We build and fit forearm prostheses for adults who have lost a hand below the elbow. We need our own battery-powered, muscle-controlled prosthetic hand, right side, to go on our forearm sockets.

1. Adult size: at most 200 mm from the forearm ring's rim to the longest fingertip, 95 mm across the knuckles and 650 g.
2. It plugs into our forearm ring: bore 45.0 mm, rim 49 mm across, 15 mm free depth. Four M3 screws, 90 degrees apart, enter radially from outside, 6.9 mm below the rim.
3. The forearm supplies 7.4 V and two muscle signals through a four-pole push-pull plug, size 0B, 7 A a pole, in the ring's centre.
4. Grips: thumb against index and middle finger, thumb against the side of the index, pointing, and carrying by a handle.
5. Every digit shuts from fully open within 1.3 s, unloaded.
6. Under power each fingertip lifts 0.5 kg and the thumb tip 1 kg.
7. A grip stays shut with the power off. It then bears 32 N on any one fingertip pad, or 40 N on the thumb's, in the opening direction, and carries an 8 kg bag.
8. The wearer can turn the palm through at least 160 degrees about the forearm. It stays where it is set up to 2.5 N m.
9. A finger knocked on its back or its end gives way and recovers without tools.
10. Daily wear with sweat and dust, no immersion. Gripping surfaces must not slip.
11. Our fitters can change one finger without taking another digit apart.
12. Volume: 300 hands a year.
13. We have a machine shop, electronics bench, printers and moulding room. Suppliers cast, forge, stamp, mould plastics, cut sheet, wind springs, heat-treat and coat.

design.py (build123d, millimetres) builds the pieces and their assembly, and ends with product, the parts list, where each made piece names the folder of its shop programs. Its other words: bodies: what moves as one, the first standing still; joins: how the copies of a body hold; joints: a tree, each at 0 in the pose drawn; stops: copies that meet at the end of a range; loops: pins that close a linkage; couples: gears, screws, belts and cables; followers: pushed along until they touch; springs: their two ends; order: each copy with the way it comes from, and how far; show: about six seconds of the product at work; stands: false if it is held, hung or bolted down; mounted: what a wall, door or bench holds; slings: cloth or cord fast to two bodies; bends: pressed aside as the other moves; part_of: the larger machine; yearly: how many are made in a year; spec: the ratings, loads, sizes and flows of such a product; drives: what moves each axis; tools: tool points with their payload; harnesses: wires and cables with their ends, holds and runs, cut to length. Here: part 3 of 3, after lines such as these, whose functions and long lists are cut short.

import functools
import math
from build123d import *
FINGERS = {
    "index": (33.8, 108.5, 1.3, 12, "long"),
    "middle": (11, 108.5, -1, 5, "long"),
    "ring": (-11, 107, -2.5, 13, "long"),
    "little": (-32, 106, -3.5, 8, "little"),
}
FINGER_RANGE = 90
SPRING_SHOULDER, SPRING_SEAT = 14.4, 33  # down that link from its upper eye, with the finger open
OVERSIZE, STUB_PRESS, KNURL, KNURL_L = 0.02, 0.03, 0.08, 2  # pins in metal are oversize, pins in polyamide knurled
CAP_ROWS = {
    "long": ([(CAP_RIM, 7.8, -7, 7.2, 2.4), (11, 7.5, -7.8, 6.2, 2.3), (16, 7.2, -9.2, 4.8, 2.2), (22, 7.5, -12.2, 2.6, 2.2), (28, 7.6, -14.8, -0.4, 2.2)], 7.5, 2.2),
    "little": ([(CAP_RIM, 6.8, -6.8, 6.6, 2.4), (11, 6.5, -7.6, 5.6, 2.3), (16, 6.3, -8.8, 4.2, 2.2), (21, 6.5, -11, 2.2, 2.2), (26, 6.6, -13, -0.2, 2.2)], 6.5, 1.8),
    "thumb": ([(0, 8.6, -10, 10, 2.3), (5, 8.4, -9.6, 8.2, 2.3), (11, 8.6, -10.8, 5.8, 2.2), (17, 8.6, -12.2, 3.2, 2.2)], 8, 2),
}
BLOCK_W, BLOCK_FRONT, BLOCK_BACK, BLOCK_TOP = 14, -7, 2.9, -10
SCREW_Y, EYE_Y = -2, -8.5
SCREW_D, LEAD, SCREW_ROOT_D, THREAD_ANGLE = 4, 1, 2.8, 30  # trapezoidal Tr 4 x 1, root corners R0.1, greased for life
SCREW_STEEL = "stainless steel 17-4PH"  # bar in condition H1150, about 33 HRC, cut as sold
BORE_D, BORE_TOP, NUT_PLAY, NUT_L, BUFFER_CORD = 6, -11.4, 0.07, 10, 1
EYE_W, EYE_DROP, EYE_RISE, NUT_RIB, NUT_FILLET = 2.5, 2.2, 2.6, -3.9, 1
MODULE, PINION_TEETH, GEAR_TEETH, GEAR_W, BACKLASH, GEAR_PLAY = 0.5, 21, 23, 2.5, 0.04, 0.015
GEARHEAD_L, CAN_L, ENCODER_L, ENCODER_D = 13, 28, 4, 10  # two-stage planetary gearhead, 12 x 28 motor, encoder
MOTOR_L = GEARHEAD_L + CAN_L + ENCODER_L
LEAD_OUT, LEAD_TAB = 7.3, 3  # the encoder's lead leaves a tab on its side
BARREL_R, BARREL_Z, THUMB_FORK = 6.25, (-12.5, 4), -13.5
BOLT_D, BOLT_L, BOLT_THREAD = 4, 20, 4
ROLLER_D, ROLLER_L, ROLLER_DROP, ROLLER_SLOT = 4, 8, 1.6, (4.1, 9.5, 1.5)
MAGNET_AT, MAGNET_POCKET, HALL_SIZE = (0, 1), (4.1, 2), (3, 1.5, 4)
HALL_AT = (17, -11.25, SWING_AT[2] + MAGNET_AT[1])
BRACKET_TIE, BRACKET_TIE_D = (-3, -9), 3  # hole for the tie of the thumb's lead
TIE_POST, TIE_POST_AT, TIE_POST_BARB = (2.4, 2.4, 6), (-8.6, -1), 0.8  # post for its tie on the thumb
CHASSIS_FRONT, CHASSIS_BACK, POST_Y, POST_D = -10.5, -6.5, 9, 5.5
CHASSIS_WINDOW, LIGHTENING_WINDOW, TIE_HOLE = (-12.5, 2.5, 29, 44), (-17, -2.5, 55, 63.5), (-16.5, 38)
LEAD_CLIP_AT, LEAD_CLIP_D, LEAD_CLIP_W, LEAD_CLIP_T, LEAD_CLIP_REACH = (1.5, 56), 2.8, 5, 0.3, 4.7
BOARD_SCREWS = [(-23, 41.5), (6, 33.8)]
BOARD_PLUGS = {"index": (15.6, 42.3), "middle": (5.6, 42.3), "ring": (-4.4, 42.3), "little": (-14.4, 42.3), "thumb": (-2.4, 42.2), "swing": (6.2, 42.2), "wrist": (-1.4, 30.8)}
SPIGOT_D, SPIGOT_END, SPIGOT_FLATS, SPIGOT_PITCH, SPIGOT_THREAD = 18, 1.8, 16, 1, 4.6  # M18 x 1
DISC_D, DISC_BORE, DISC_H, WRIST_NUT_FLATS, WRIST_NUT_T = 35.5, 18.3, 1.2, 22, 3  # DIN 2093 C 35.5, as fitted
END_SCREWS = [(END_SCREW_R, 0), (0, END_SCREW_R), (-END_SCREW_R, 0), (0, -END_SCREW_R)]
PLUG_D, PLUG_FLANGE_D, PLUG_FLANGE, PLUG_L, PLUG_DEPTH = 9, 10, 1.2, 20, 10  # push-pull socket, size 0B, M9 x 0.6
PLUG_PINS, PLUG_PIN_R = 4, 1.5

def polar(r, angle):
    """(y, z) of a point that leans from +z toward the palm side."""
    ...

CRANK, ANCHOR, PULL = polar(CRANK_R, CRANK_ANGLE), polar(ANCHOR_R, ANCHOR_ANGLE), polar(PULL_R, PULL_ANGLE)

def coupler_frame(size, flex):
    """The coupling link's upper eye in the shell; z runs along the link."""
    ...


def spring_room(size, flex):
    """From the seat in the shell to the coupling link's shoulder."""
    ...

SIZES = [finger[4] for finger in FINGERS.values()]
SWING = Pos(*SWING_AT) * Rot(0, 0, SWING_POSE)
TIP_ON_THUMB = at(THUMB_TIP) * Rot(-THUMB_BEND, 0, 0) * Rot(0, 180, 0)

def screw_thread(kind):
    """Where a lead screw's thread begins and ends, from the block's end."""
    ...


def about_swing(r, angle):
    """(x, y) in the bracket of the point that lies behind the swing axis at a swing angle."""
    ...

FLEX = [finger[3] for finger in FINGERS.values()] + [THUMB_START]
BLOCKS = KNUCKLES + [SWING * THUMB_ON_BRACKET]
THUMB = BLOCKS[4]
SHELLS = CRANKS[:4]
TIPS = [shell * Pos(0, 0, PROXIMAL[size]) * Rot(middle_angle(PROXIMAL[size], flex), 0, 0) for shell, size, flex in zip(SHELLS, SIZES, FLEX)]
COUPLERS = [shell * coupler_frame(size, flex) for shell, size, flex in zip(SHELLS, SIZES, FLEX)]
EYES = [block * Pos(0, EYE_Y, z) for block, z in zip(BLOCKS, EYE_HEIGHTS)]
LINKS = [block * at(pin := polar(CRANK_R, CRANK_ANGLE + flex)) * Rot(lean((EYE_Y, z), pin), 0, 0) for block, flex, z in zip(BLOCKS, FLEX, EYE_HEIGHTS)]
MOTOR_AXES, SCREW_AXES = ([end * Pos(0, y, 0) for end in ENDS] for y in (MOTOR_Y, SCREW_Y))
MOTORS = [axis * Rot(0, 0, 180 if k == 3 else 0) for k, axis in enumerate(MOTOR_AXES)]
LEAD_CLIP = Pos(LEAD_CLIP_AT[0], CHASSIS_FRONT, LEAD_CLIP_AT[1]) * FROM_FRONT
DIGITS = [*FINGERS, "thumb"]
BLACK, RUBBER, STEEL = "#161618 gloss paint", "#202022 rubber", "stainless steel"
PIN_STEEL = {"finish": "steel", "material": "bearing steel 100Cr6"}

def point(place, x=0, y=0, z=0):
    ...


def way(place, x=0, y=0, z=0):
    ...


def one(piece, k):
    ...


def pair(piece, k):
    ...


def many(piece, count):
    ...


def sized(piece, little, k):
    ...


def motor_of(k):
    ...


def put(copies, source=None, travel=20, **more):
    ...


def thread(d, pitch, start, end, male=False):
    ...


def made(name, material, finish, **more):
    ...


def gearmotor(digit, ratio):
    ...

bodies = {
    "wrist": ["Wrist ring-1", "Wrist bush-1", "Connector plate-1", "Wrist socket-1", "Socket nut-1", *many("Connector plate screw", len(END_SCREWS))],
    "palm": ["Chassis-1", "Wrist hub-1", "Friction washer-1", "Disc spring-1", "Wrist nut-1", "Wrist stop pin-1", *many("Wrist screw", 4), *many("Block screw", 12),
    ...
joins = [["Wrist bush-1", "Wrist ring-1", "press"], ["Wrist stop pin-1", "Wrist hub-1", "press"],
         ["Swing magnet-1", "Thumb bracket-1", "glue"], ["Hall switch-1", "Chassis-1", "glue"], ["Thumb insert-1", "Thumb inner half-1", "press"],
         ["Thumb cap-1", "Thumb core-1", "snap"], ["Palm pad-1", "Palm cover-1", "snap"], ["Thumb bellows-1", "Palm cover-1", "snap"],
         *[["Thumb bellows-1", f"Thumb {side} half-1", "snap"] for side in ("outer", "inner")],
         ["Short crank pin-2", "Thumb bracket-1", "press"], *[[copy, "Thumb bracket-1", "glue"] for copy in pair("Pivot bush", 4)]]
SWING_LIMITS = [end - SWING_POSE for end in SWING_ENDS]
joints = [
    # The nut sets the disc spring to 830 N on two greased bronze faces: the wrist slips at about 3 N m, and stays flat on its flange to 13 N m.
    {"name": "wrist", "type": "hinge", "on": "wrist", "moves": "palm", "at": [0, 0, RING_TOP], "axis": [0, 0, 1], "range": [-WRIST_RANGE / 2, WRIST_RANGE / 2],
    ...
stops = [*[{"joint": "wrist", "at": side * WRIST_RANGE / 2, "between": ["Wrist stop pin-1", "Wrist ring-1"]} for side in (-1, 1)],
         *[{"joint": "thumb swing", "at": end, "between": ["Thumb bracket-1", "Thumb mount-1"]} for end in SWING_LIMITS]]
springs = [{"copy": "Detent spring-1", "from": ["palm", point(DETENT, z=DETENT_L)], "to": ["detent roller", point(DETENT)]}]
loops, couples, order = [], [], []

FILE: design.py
for k, digit in enumerate(DIGITS):
    frame, carrier, crank = BLOCKS[k], "thumb" if k == 4 else "palm", "thumb base" if k == 4 else f"{digit} proximal"
    right, left, up, down = way(frame, x=1), way(frame, x=-1), way(frame, z=1), way(frame, z=-1)
    case, rotor = motor_of(k)
    races, clips = [one("Thrust housing race", k), one("Thrust shaft race", k)], pair("Gear clip", k)
    links, drive_pin = many("Thumb link", 2) if k == 4 else pair("Drive link", k), one("Crank pin", k) if k < 3 else one("Short crank pin", k - 3)
    base, housing, spindle = (8, "Thumb block-1", "Thumb lead screw-1") if k == 4 else (k, one("Knuckle block", k), one("Lead screw", k))
    bodies[carrier] += [housing, one("Home buffer", k), one("Motor plate", k), case, races[0], one("Screw bush", k),
                        *pair("Plate screw", k), *pair("Motor screw", k), one("Pivot pin", base), one("Pivot screw", base)]
    bodies[f"{digit} links"] = [*links, one("Link spacer", k)]
    bodies[f"{digit} nut"] = [one("Drive nut", k), one("Eye pin", k)]
    bodies[f"{digit} screw"] = [spindle, one("Screw gear", k), races[1], clips[0]]
    bodies[f"{digit} motor"] = [rotor, one("Motor pinion", k), clips[1]]
    joins += [[one("Link spacer", k), side, "press"] for side in links]
    joins += [[one(inside, k), one(outside, k), "press"] for inside, outside in (("Eye pin", "Drive nut"), ("Screw bush", "Motor plate"))]
    joins += [[copy, housing, "press"] for copy in (one("Home buffer", k), one("Pivot pin", base))]
    # Each count is stored whenever its digit stops, and nothing moves at power-up. A count that was lost is found again on the wearer's next opening command:
    # the nut breaks away at full current (a full grip takes a sixth of that to undo, two fifths from rest), and only once it runs goes on at a third
    # until it meets the buffer. A nut that can't break away is on the buffer if a short run toward closing takes no load.
    stops.append({"joint": digit, "at": 0 if k == 4 else -FLEX[k], "between": [one("Drive nut", k), one("Home buffer", k)]})
    drive = [
        {"group": f"{digit} screw", "steps": [put(spindle), put(races, up, 30)]},
        {"group": f"{digit} motor", "steps": [put(one("Motor plate", k)), put(one("Screw bush", k), up), put([case, rotor], up), put(pair("Motor screw", k), down)]},
        {"group": f"{digit} links", "steps": [put(links[0]), put(one("Link spacer", k), right), put(links[1], right)]},
        put(housing), put(one("Home buffer", k), down, 50), put(one("Drive nut", k), down, 50), put(f"@{digit} screw", down, 50),
        put(f"@{digit} motor", down, 50), put(pair("Plate screw", k), down), put(one("Screw gear", k), down), put(one("Motor pinion", k), down), put(clips, left),
        put(f"@{digit} links", way(frame, y=-1)), put(one("Eye pin", k), right)]
    hinge = [put(one("Pivot pin", base), left), put(one("Pivot screw", base), right), put(drive_pin, right)]
    if k < 4:
        proximal, tip, spring = sized("Proximal shell", "Little shell", k), TIPS[k], one("Return spring", k)
        coupling, tip_core, tip_cap = sized("Coupling link", "Little coupling link", k), sized("Tip core", "Little core", k), sized("Tip cap", "Little cap", k)
        tongues, bushes = pair("Tongue", k), pair("Knuckle bush", k) + pair("Pivot bush", k)
        bodies["palm"].append(one("Anchor pin", k))
        bodies[crank] = [proximal, *bushes, drive_pin, spring]
        bodies[f"{digit} tip"] = [*tongues, tip_core, tip_cap, one("Pull pin", k), one("Core pin", k), one("Pivot pin", k + 4), one("Pivot screw", k + 4)]
        bodies[f"{digit} coupler"] = [coupling]
        joins += [[copy, proximal, "press"] for copy in (*bushes, drive_pin)]
        joins += [[one(pin, k), side, "press"] for pin in ("Pull pin", "Core pin") for side in tongues]
        joins += [[one("Anchor pin", k), housing, "press"], [one("Pivot pin", k + 4), tongues[0], "press"], [tip_cap, tip_core, "snap"]]
        joints += [{"name": digit, "type": "hinge", "on": "palm", "moves": crank, "at": point(frame), "axis": right, "range": [-FLEX[k], FINGER_RANGE - FLEX[k]]},
                   {"name": f"{digit} tip", "type": "hinge", "on": crank, "moves": f"{digit} tip", "at": point(tip), "axis": right},
                   {"name": f"{digit} coupler", "type": "hinge", "on": "palm", "moves": f"{digit} coupler", "at": point(frame, 0, *ANCHOR), "axis": right}]
        loops.append({"between": [f"{digit} coupler", f"{digit} tip"], "at": point(tip, 0, *PULL), "axis": right})
        # the screw shuts and opens the finger; this spring (5 to 10 N, 20 to 40 mN m) takes up the play, and lifts it back to the latch after a knock
        springs.append({"copy": spring, "from": [crank, point(COUPLERS[k], z=-SPRING_SHOULDER - spring_room(SIZES[k], FLEX[k]))],
                        "to": [f"{digit} coupler", point(COUPLERS[k], z=-SPRING_SHOULDER)]})
        along = way(SHELLS[k], z=1)
        # with the knuckle pinned, turning the tip brings the coupling link's eye, in view from the back, onto the anchor hole
        order.append({"group": digit, "steps": [
            {"group": f"{digit} tip", "steps": [put(tongues[0]), put(one("Pull pin", k), right), put(coupling, right), put(tongues[1], right),
                                                put(tip_core, way(tip, z=1)), put(one("Core pin", k), right), put(spring, way(COUPLERS[k], z=-1), 35)]},
            {"group": f"{digit} finger", "steps": [put(proximal), put(bushes[::2], left), put(bushes[1::2], right),
                                                   put(f"@{digit} tip", way(SHELLS[k] * coupler_frame(SIZES[k], 0), z=1), 60),
                                                   put(one("Pivot pin", k + 4), left), put(one("Pivot screw", k + 4), right)]},
            *drive, put(f"@{digit} finger", along, 25), *hinge, put(one("Anchor pin", k), right)]})
    else:
        order.append({"group": digit, "steps": [
            {"group": "thumb mount", "steps": [put("Thumb mount-1"), put("Detent roller-1", [0, -1, 0])]},
            {"group": "thumb base", "steps": [put("Thumb bracket-1"), put(["Pivot bush-9", "Swing magnet-1"], left), put("Pivot bush-10", right),
                                              put("@thumb mount", [0, 1, 0], 25), put("Swing bolt-1", [0, 0, 1], 30),
                                              put("Detent spring-1", [0, 1, 0]), put("Detent screw-1", [0, 1, 0])]},
            *drive, put("@thumb base", up, 25), *hinge]})
    joints += [{"name": f"{digit} links", "type": "hinge", "on": crank, "moves": f"{digit} links", "at": point(LINKS[k]), "axis": right},
               {"name": f"{digit} nut", "type": "slide", "on": carrier, "moves": f"{digit} nut", "at": point(EYES[k], y=SCREW_Y - EYE_Y), "axis": up},
               {"name": f"{digit} screw", "type": "hinge", "on": carrier, "moves": f"{digit} screw", "at": point(SCREW_AXES[k]), "axis": up},
               {"name": f"{digit} motor", "type": "hinge", "on": carrier, "moves": f"{digit} motor", "at": point(MOTORS[k]), "axis": up}]
    loops.append({"between": [f"{digit} links", f"{digit} nut"], "at": point(EYES[k]), "axis": right})
    couples += [{"follows": f"{digit} screw", "drive": f"{digit} nut", "ratio": -360 / LEAD, "between": [spindle, one("Drive nut", k)]},
                {"follows": f"{digit} motor", "drive": f"{digit} screw", "ratio": -GEAR_TEETH / PINION_TEETH, "between": [one("Motor pinion", k), one("Screw gear", k)]}]

THUMB_END, OVER_THUMB = THUMB * TIP_ON_THUMB, [way(SWING, 0, -40, 7.5), way(SWING, 0, -35, 17)]
CAPS = [*many("Tip cap", 3), "Little cap-1", "Thumb cap-1"]
PADS = [point(tip, 0, CAP_ROWS[size][0][-1][2], CAP_ROWS[size][0][-1][0]) for tip, size in zip([*TIPS, THUMB_END], [*SIZES, "thumb"])]
order += [
    {"group": "connector", "steps": [put("Connector plate-1"), put("Wrist socket-1", [0, 0, -1]), put("Socket nut-1", [0, 0, 1])]},
    {"group": "inner half", "steps": [put("Thumb inner half-1"), put("Thumb insert-1", way(THUMB, x=1))]},
    put("Wrist ring-1"), put("Wrist bush-1", [0, 0, 1]), put("Wrist hub-1", [0, 0, 1]), put("Wrist stop pin-1", [0, 0, 1]),
    put("Friction washer-1", [0, 0, -1]), put("Disc spring-1", [0, 0, -1]), put("Wrist nut-1", [0, 0, -1]),
    put("@connector", [0, 0, -1], 25), put(many("Connector plate screw", len(END_SCREWS)), [0, 0, -1]),
    put("Chassis-1", [0, 0, 1]), put(many("Wrist screw", 4), [0, 0, 1], 90), put("Hall switch-1", [0, -1, 0]),
    put("@thumb", [1, 0, 0], 50), put(many("Mount screw", 2), [0, -1, 0]), put("Lead clip-1", [0, -1, 0]), put("Clip screw-1", [0, -1, 0]),
    *[put(f"@{finger}", [0, 1, 0], 40) for finger in FINGERS], put(many("Block screw", 12), [0, -1, 0]),
    put("Controller board-1", [0, 1, 0]), put(many("Board screw", len(BOARD_SCREWS)), [0, 1, 0]),
    put("@inner half", way(THUMB, x=-1)), put("Thumb outer half-1", way(THUMB, x=1)), put(many("Thumb housing screw", 4), way(THUMB, y=-1), 15),
    put("Thumb core-1", way(THUMB_END, z=1)), put("Thumb tip screw-1", way(THUMB, x=1)), put("Thumb cap-1", way(THUMB_END, 0, *polar(1, 14)), 30),
    # cover and bellows pass over the finished thumb, so a finger is changed without opening that
    put("Palm cover-1", path=[[0.4, -13, 0], [3.6, -5, 0], [10.3, -21.5, -3.5], *OVER_THUMB]), put(many("Palm screw", 5), [0, -1, 0]),
    put("Back cover-1", [0, 1, 0], 30), put(many("Back screw", 3), [0, 1, 0]), put("Thumb bellows-1", path=[way(THUMB, z=-45), *OVER_THUMB[::-1]]),
    *[put(sized("Tip cap", "Little cap", k), way(tip, 0, *polar(1, 18)), 35) for k, tip in enumerate(TIPS)],
    put("Palm pad-1", [0, -1, 0], 25),
]


def grip(flex, thumb):
    return {**{finger: angle - pose for finger, angle, pose in zip(FINGERS, flex, FLEX)}, "thumb": thumb}


def motor_nets(digit):
    name = digit.upper()
    return [f"{name}_M1", f"{name}_M2", "+3V3", "GND", f"{name}_A", f"{name}_B"]


def motor_wires(digit, size):
    colours = (("red", 0.72), ("white", 0.72), ("blue", 0.01), ("black", 0.01), ("yellow", 0.001), ("green", 0.001))
    return [[net, f"motor.{pin}", f"board.{pin}", f"{size} {colour}", amps] for pin, (net, (colour, amps)) in enumerate(zip(motor_nets(digit), colours), 1)]


def plug(ref, **more):
    return {"board": "Controller board-1", "ref": ref, **more}


# VBAT: 7.4 V from the two-cell pack in the forearm socket, which has the protection, fuse and switch; wrist socket to J7, two wires a pole.
# It gives 3.6 A with all five motors at their rated torque, and 6 A for the moment in which all reach their limit; J7 bears 3 A a contact, the socket 7 A.
# +3V3: regulator U3, 150 mA, for the radio microcontroller U1, the inertial sensor U2, the encoders and the Hall switch.
# Ring and little motors: bridges U4, plugs J3 and J4. Index and middle: U5, J1 and J2. Thumb: U6, J5. Each is limited to 1.2 A, and each lead carries its encoder to U1.
# The thumb's Hall switch reaches U1 by J6, the two muscle electrodes by J7.
WRIST_NETS, HALL_NETS = ["VBAT", "VBAT", "GND", "GND", "EMG1", "EMG2"], ["+3V3", "GND", "SWING"]
harnesses = []
for k, finger in enumerate(FINGERS):  # each lead is dressed along the back cover, clear of the pinions
    beside_plate = point(MOTOR_AXES[k], (LEAD_OUT + 1.2) * (1 if finger == "little" else -1), 6.5)
    behind_pinion = [(beside_plate[0] + 2 * BOARD_PLUGS[finger][0]) / 3, 19, 47]
    harnesses.append({
        "name": f"{finger.capitalize()} lead", "after": "Board screw-1",
        "ends": {"motor": {"on": motor_of(k)[0], "by": "lead", "at": point(MOTORS[k], -LEAD_OUT, 0, MOTOR_L - 0.5 - LEAD_TAB),
                           "out": way(BLOCKS[k], z=-1), "row": [0, 1, 0], "pitch": 0.4},
                 "board": plug(f"J{k + 1}", keyed="a numbered sleeve on each lead; the sockets stand in the order of the fingers")},
        "holds": {"tape": {"by": "tape", "on": motor_of(k)[0], "at": point(MOTORS[k], -LEAD_OUT, 0, GEARHEAD_L - 2), "along": way(BLOCKS[k], z=-1)}},
        "runs": [["motor", 30, "tape"], {"via": ["tape", 0, beside_plate, behind_pinion, "board"], "dressed": True}],
        "wires": motor_wires(finger, "AWG30 PTFE")})
harnesses += [
    # held on the thumb, the bracket and the chassis: one free length takes the thumb's flexion beside its axis, the next the swing, and the tab lies still
    {"name": "Thumb lead", "after": "Board screw-1",
     "ends": {"motor": {"on": "Thumb gearmotor-1", "by": "lead", "at": point(MOTORS[4], -LEAD_OUT, 0, MOTOR_L - 0.5 - LEAD_TAB),
                        "out": way(THUMB, z=-1), "row": way(THUMB, y=1), "pitch": 0.4},
              "board": plug("J5", keyed="the only six-pin SH socket on the palm side")},
     "holds": {"thumb tie": {"tie": "Thumb inner half-1", "at": point(THUMB, TIE_POST_AT[0], TIE_POST_AT[1] + TIE_POST[1] / 2 + 1.3, BLOCK_TOP + 3),
                             "along": way(THUMB, z=1), "after": "Thumb housing screw-1"},
               "bracket tie": {"tie": "Thumb bracket-1", "at": point(SWING, -BARREL_R - 1.3, BRACKET_TIE[1], 1), "along": way(SWING, y=1)},
               "clip": {"by": "Lead clip-1", "at": point(LEAD_CLIP, 0, LEAD_CLIP_REACH, LEAD_CLIP_D / 2 + LEAD_CLIP_T), "along": [-1, 0, 0]}},
     "runs": [["motor", 19, point(THUMB, TIE_POST_AT[0], 5.2, BLOCK_TOP - 2.4), "thumb tie", 26, "bracket tie", 42, [13, -14, 59], "clip"],
              {"via": ["clip", 42, [-7, -13, 52], [-4, CHASSIS_FRONT, 41.5], "board"], "cover": "sleeve"}],
     "wires": motor_wires("thumb", "AWG30 silicone")},
    {"name": "Swing sensor lead", "after": "Board screw-1",
     "ends": {"switch": {"on": "Hall switch-1", "by": "solder", "at": [HALL_AT[0] - HALL_SIZE[0] / 2, *HALL_AT[1:]], "out": [-1, 0, 0], "row": [0, 0, 1], "pitch": 1.27},
              "board": plug("J6")},
     "runs": [["switch", 35, [0.5, -9, 41], "board"]],
     "wires": [[net, f"switch.{pin}", f"board.{pin}", f"AWG30 PTFE {colour}", 0.002] for pin, (net, colour) in enumerate(zip(HALL_NETS, ("red", "black", "white")), 1)]},
    # Its crimped contacts are threaded through the connector plate and the nut, and then pushed into the housing, which passes the hub's bore.
    # The stretch up to the tie takes the wrist's twist, and the loop after it lets the board be plugged before it is seated.
    {"name": "Wrist lead", "after": "Block screw-1",
     "ends": {"socket": {"on": "Wrist socket-1", "by": "lead", "at": [0, 0, PLUG_L], "out": [0, 0, 1],
                         "pins": {str(pin + 1): [*about_swing(PLUG_PIN_R, 360 / PLUG_PINS * pin), PLUG_L] for pin in range(PLUG_PINS)}},
              "board": plug("J7", fitted_in_place=True)},
     "holds": {"tie": {"tie": "Chassis-1", "at": [CHASSIS_WINDOW[0] - 1.2, CHASSIS_BACK + 1.7, TIE_HOLE[1]], "along": [0, 0, 1]}},
     "runs": [["socket", 35, [-6, -3, 29], "tie", 38, [-10, -9, 42], [-5, -13, 35], "board"]],
     "wires": [[net, f"socket.{pole}", f"board.{pin}", size, amps] for pin, (net, (pole, size, amps)) in enumerate(zip(WRIST_NETS, (
         *[(1, "AWG26 silicone red", 1.8)] * 2, *[(2, "AWG26 silicone black", 1.8)] * 2, (3, "AWG28 silicone yellow", 0.001), (4, "AWG28 silicone green", 0.001))), 1)]},
]

product = {
    "name": "Multi-grip bionic prosthetic hand",
    "yearly": 300,
    "pieces": {
        **made("Wrist ring", "aluminium 6061-T6", "black anodised aluminium"),
        **made("Wrist hub", "aluminium 7075-T6", "aluminium", threads=[thread(SPIGOT_D, SPIGOT_PITCH, (0, 0, SPIGOT_END), (0, 0, SPIGOT_END + SPIGOT_THREAD), True)]),
        **made("Wrist bush", "phosphor bronze", "bronze"),
        **made("Friction washer", "phosphor bronze", "bronze"),
        **made("Connector plate", "PA12", "black plastic"),
        **made("Chassis", "aluminium 7075-T6", "aluminium"),
        **made("Knuckle block", "aluminium 7075-T6", "black anodised aluminium"),
        **made("Thumb block", "aluminium 7075-T6", "black anodised aluminium"),
        **made("Drive nut", "phosphor bronze", "bronze", threads=[thread(SCREW_D, LEAD, (0, 0, NUT_L - EYE_DROP), (0, 0, -EYE_DROP))]),
        **made("Lead screw", SCREW_STEEL, STEEL, threads=[thread(SCREW_D, LEAD, *[(0, 0, z) for z in screw_thread("finger")], True)]),
        **made("Thumb lead screw", SCREW_STEEL, STEEL, threads=[thread(SCREW_D, LEAD, *[(0, 0, z) for z in screw_thread("thumb")], True)]),
        **made("Screw bush", "phosphor bronze", "bronze"),
        **made("Motor plate", "aluminium 7075-T6", "aluminium"),
        **made("Motor pinion", "stainless steel 303", STEEL),
        **made("Screw gear", "brass C360", "brass"),
        **made("Drive link", "stainless spring steel 301", STEEL),
        **made("Thumb link", "stainless steel 304", STEEL),
        **made("Link spacer", "brass C360", "brass"),
        **made("Proximal shell", "PA12", BLACK),
        **made("Little shell", "PA12", BLACK),
        **made("Knuckle bush", "phosphor bronze", "bronze"),
        **made("Pivot bush", "phosphor bronze", "bronze"),
        **made("Pivot pin", "stainless steel 420", STEEL),
        **made("Coupling link", "stainless spring steel 301", STEEL),
        **made("Little coupling link", "stainless spring steel 301", STEEL),
        **made("Tongue", "aluminium 7075-T6", "aluminium"),
        **made("Pull pin", "phosphor bronze", "bronze"),
        **made("Return spring", "stainless spring steel 301", STEEL),
        **made("Tip core", "PA12", "black plastic"),
        **made("Little core", "PA12", "black plastic"),
        **made("Thumb core", "PA12", "black plastic"),
        **made("Tip cap", "silicone", RUBBER),
        **made("Little cap", "silicone", RUBBER),
        **made("Thumb cap", "silicone", RUBBER),
        **made("Thumb mount", "aluminium 7075-T6", "black anodised aluminium"),
        **made("Thumb bracket", "aluminium 7075-T6", "black anodised aluminium"),
        **made("Detent spring", "spring steel", "steel"),
        **made("Thumb outer half", "PA12", BLACK),
        **made("Thumb inner half", "PA12", BLACK),
        **made("Thumb bellows", "silicone", RUBBER),
        **made("Controller board", "FR4", "green plastic"),
        **made("Palm cover", "PA12", BLACK),
        **made("Back cover", "PA12", BLACK),
        **made("Palm pad", "silicone", RUBBER),
        **gearmotor("Finger", 16),
        **gearmotor("Thumb", 20),
        "Thrust housing race": {"bought": "thrust ball bearing F4-8M 4x8x3.5", "finish": STEEL, "material": "steel", "grams": 0.3},
        "Thrust shaft race": {"bought": "thrust ball bearing F4-8M 4x8x3.5", "finish": STEEL, "material": "steel", "grams": 0.5},
        "Disc spring": {"bought": "disc spring DIN 2093 C 35.5 x 18.3 x 0.9, free height 2.05, 830 N, zinc flake", "finish": "zinc steel", "material": "spring steel", "grams": 5.1},
        "Wrist nut": {"bought": "thin nut M18 x 1, 22 across flats, with locking patch", "finish": STEEL, "material": "stainless steel", "grams": 3.9,
                      "threads": [thread(SPIGOT_D, SPIGOT_PITCH, (0, 0, 0), (0, 0, WRIST_NUT_T))]},
        "Connector plate screw": {"bought": "countersunk screw ISO 7046 M1.6x5", "finish": STEEL, "material": "stainless steel", "grams": 0.1,
                                  "threads": [thread(1.6, 0.35, (0, 0, -1), (0, 0, -5), True)]},
        "Wrist socket": {"bought": "push-pull panel socket size 0B, 4 pins, 7 A, potted with its leads", "finish": "chrome", "material": "brass", "grams": 6,
                         "threads": [thread(PLUG_D, 0.6, (0, 0, PLUG_L), (0, 0, PLUG_FLANGE), True)]},
        "Socket nut": {"bought": "panel nut M9 x 0.6", "finish": "chrome", "material": "brass", "grams": 0.7, "threads": [thread(PLUG_D, 0.6, (0, 0, 0), (0, 0, 2))]},
        "Swing bolt": {"bought": f"precision shoulder screw 4 x {BOLT_L} M3, 12.9", "finish": "zinc steel", "material": "steel", "grams": 2.4,
                       "threads": [thread(3, 0.5, (0, 0, -BOLT_L), (0, 0, -BOLT_L - BOLT_THREAD), True)]},
        "Lead clip": {"bought": "P-clip for 2.8 mm cable, M3, 5 mm band", "finish": STEEL, "material": "stainless steel", "grams": 0.2},
        "Hall switch": {"bought": "Hall switch DRV5033FA, TO-92S, 3.3 V", "finish": "black plastic", "material": "plastic", "grams": 0.1},
        **{name: {"bought": f"dowel pin {size}, {OVERSIZE} oversize, hardened, nickel plated", **PIN_STEEL} for name, size in (
            ("Wrist stop pin", "3x6"), ("Eye pin", "2x5"), ("Anchor pin", "2x6"), ("Core pin", "2x8"))},
        **{name: {"bought": f"hinge pin {size}, one end knurled, hardened, nickel plated", **PIN_STEEL} for name, size in (
            ("Crank pin", "2.5x14"), ("Short crank pin", "2.5x12"))},
        # roller, cam and guide are greased for life
        "Detent roller": {"bought": f"dowel pin ISO 8734 {ROLLER_D}x{ROLLER_L}, hardened and ground", **PIN_STEEL},
        "Pivot screw": {"bought": "wafer head screw M1.6x3, head 4 x 0.6, with locking patch", "finish": "blackened steel", "material": "stainless steel", "grams": 0.1,
                        "threads": [thread(1.6, 0.35, (0, 0, 0), (0, 0, -3), True)]},
        **{name: {"bought": size} for name, size in (
            ("Gear clip", "DIN6799 2.3"), ("Home buffer", "ORING 4x1"), ("Wrist screw", "ISO4762 M3x10"), ("Plate screw", "ISO7045 M1.6x5"), ("Motor screw", "ISO7045 M1.6x4"),
            ("Mount screw", "ISO7380 M3x10"), ("Clip screw", "ISO7380 M3x5"), ("Board screw", "ISO7045 M2x4"), ("Block screw", "ISO4762 M2x8"), ("Detent screw", "ISO4026 M8x5"),
            ("Swing magnet", "MAGNET 4x2"), ("Thumb insert", "INSERT M2x4"))},
        **{name: {"bought": f"ISO7045 {size}", "finish": "blackened steel"} for name, size in (
            ("Thumb housing screw", "M2x6"), ("Thumb tip screw", "M2x12"), ("Palm screw", "M2x6"), ("Back screw", "M2x6"))},
    },
    "bodies": bodies,
    "joins": joins,
    "joints": joints,
    "stops": stops,
    "loops": loops,
    "couples": couples,
    "followers": [{"joint": "detent", "between": ["Detent roller-1", "Thumb bracket-1"], "toward": -1}],
    "springs": springs,
    "slings": [["Thumb bellows-1", "palm", "thumb"]],
    # The folds' wall is an eighth longer than the widest span of any grip, and the cuff stays 3 mm off the palm.
    "bends": [["Thumb bellows-1", copy] for copy in ("Thumb bracket-1", "Short crank pin-2", *many("Thumb link", 2), "Link spacer-5")],
    # 6 mN m at the motor (1.2 A) x 16 x 23/21 x 0.76 turns a finger's screw with 80 mN m. The greased thread, bush and guide pass 35% of the work:
    # 175 N at the links, and 219 N in the thumb. Rated torque takes 0.72 A.
    # Torques are the least of the range, with the digit open (crank arm 6.5 and 7.9 mm; 9.8 at mid-stroke).
    # Speeds are without load, at 14,000 rpm: a finger shuts in 1.06 s, the thumb in 1.14 s.
    # The thread locks itself (lead angle 5.2 degrees, friction angle 7.2), so there is no brake.
    "drives": [*[{"joint": finger, "by": motor_of(k), "rated": 0.66, "peak": 1.11, "speed": 85} for k, finger in enumerate(FINGERS)],
               {"joint": "thumb", "by": motor_of(4), "rated": 1.02, "peak": 1.7, "speed": 65}],
    "tools": [{"on": copy, "at": pad, "payload_kg": kg} for copy, pad, kg in zip(CAPS, PADS, (0.5, 0.5, 0.5, 0.5, 1))],
    "harnesses": harnesses,
    "order": order,
    "show": [
        {"move": {**grip((1, 1, 1, 1), 0), "thumb swing": SWING_LIMITS[0] + 0.5}, "seconds": 0.5},
        {"move": grip((43, 43, 60, 60), 49), "seconds": 1},  # tripod grip
        {"move": {**grip((1, 1, 1, 1), 0), "thumb swing": SWING_LIMITS[1] - 0.5, "wrist": -50}, "seconds": 1.4},
        {"move": grip((55, 85, 85, 85), 69), "seconds": 1.3},  # key grip
        {"move": {**grip((1, 85, 85, 85), 35), "wrist": 45}, "seconds": 1.1},  # pointing
        {"move": {**grip(FLEX, 0), "thumb swing": 0, "wrist": 0}, "seconds": 1.2},
    ],
    "stands": False,
    "mounted": ["Wrist ring-1"],
    "part_of": "forearm prosthesis",
    "spec": {"grams": 500, "volts": 7.4,
             "loads": [{"on": "Tip cap-2", "newtons": 32, "way": [0, 1, 0], "at": PADS[1]}, {"on": "Thumb cap-1", "newtons": 40, "way": way(THUMB, y=1), "at": PADS[4]}]},
}
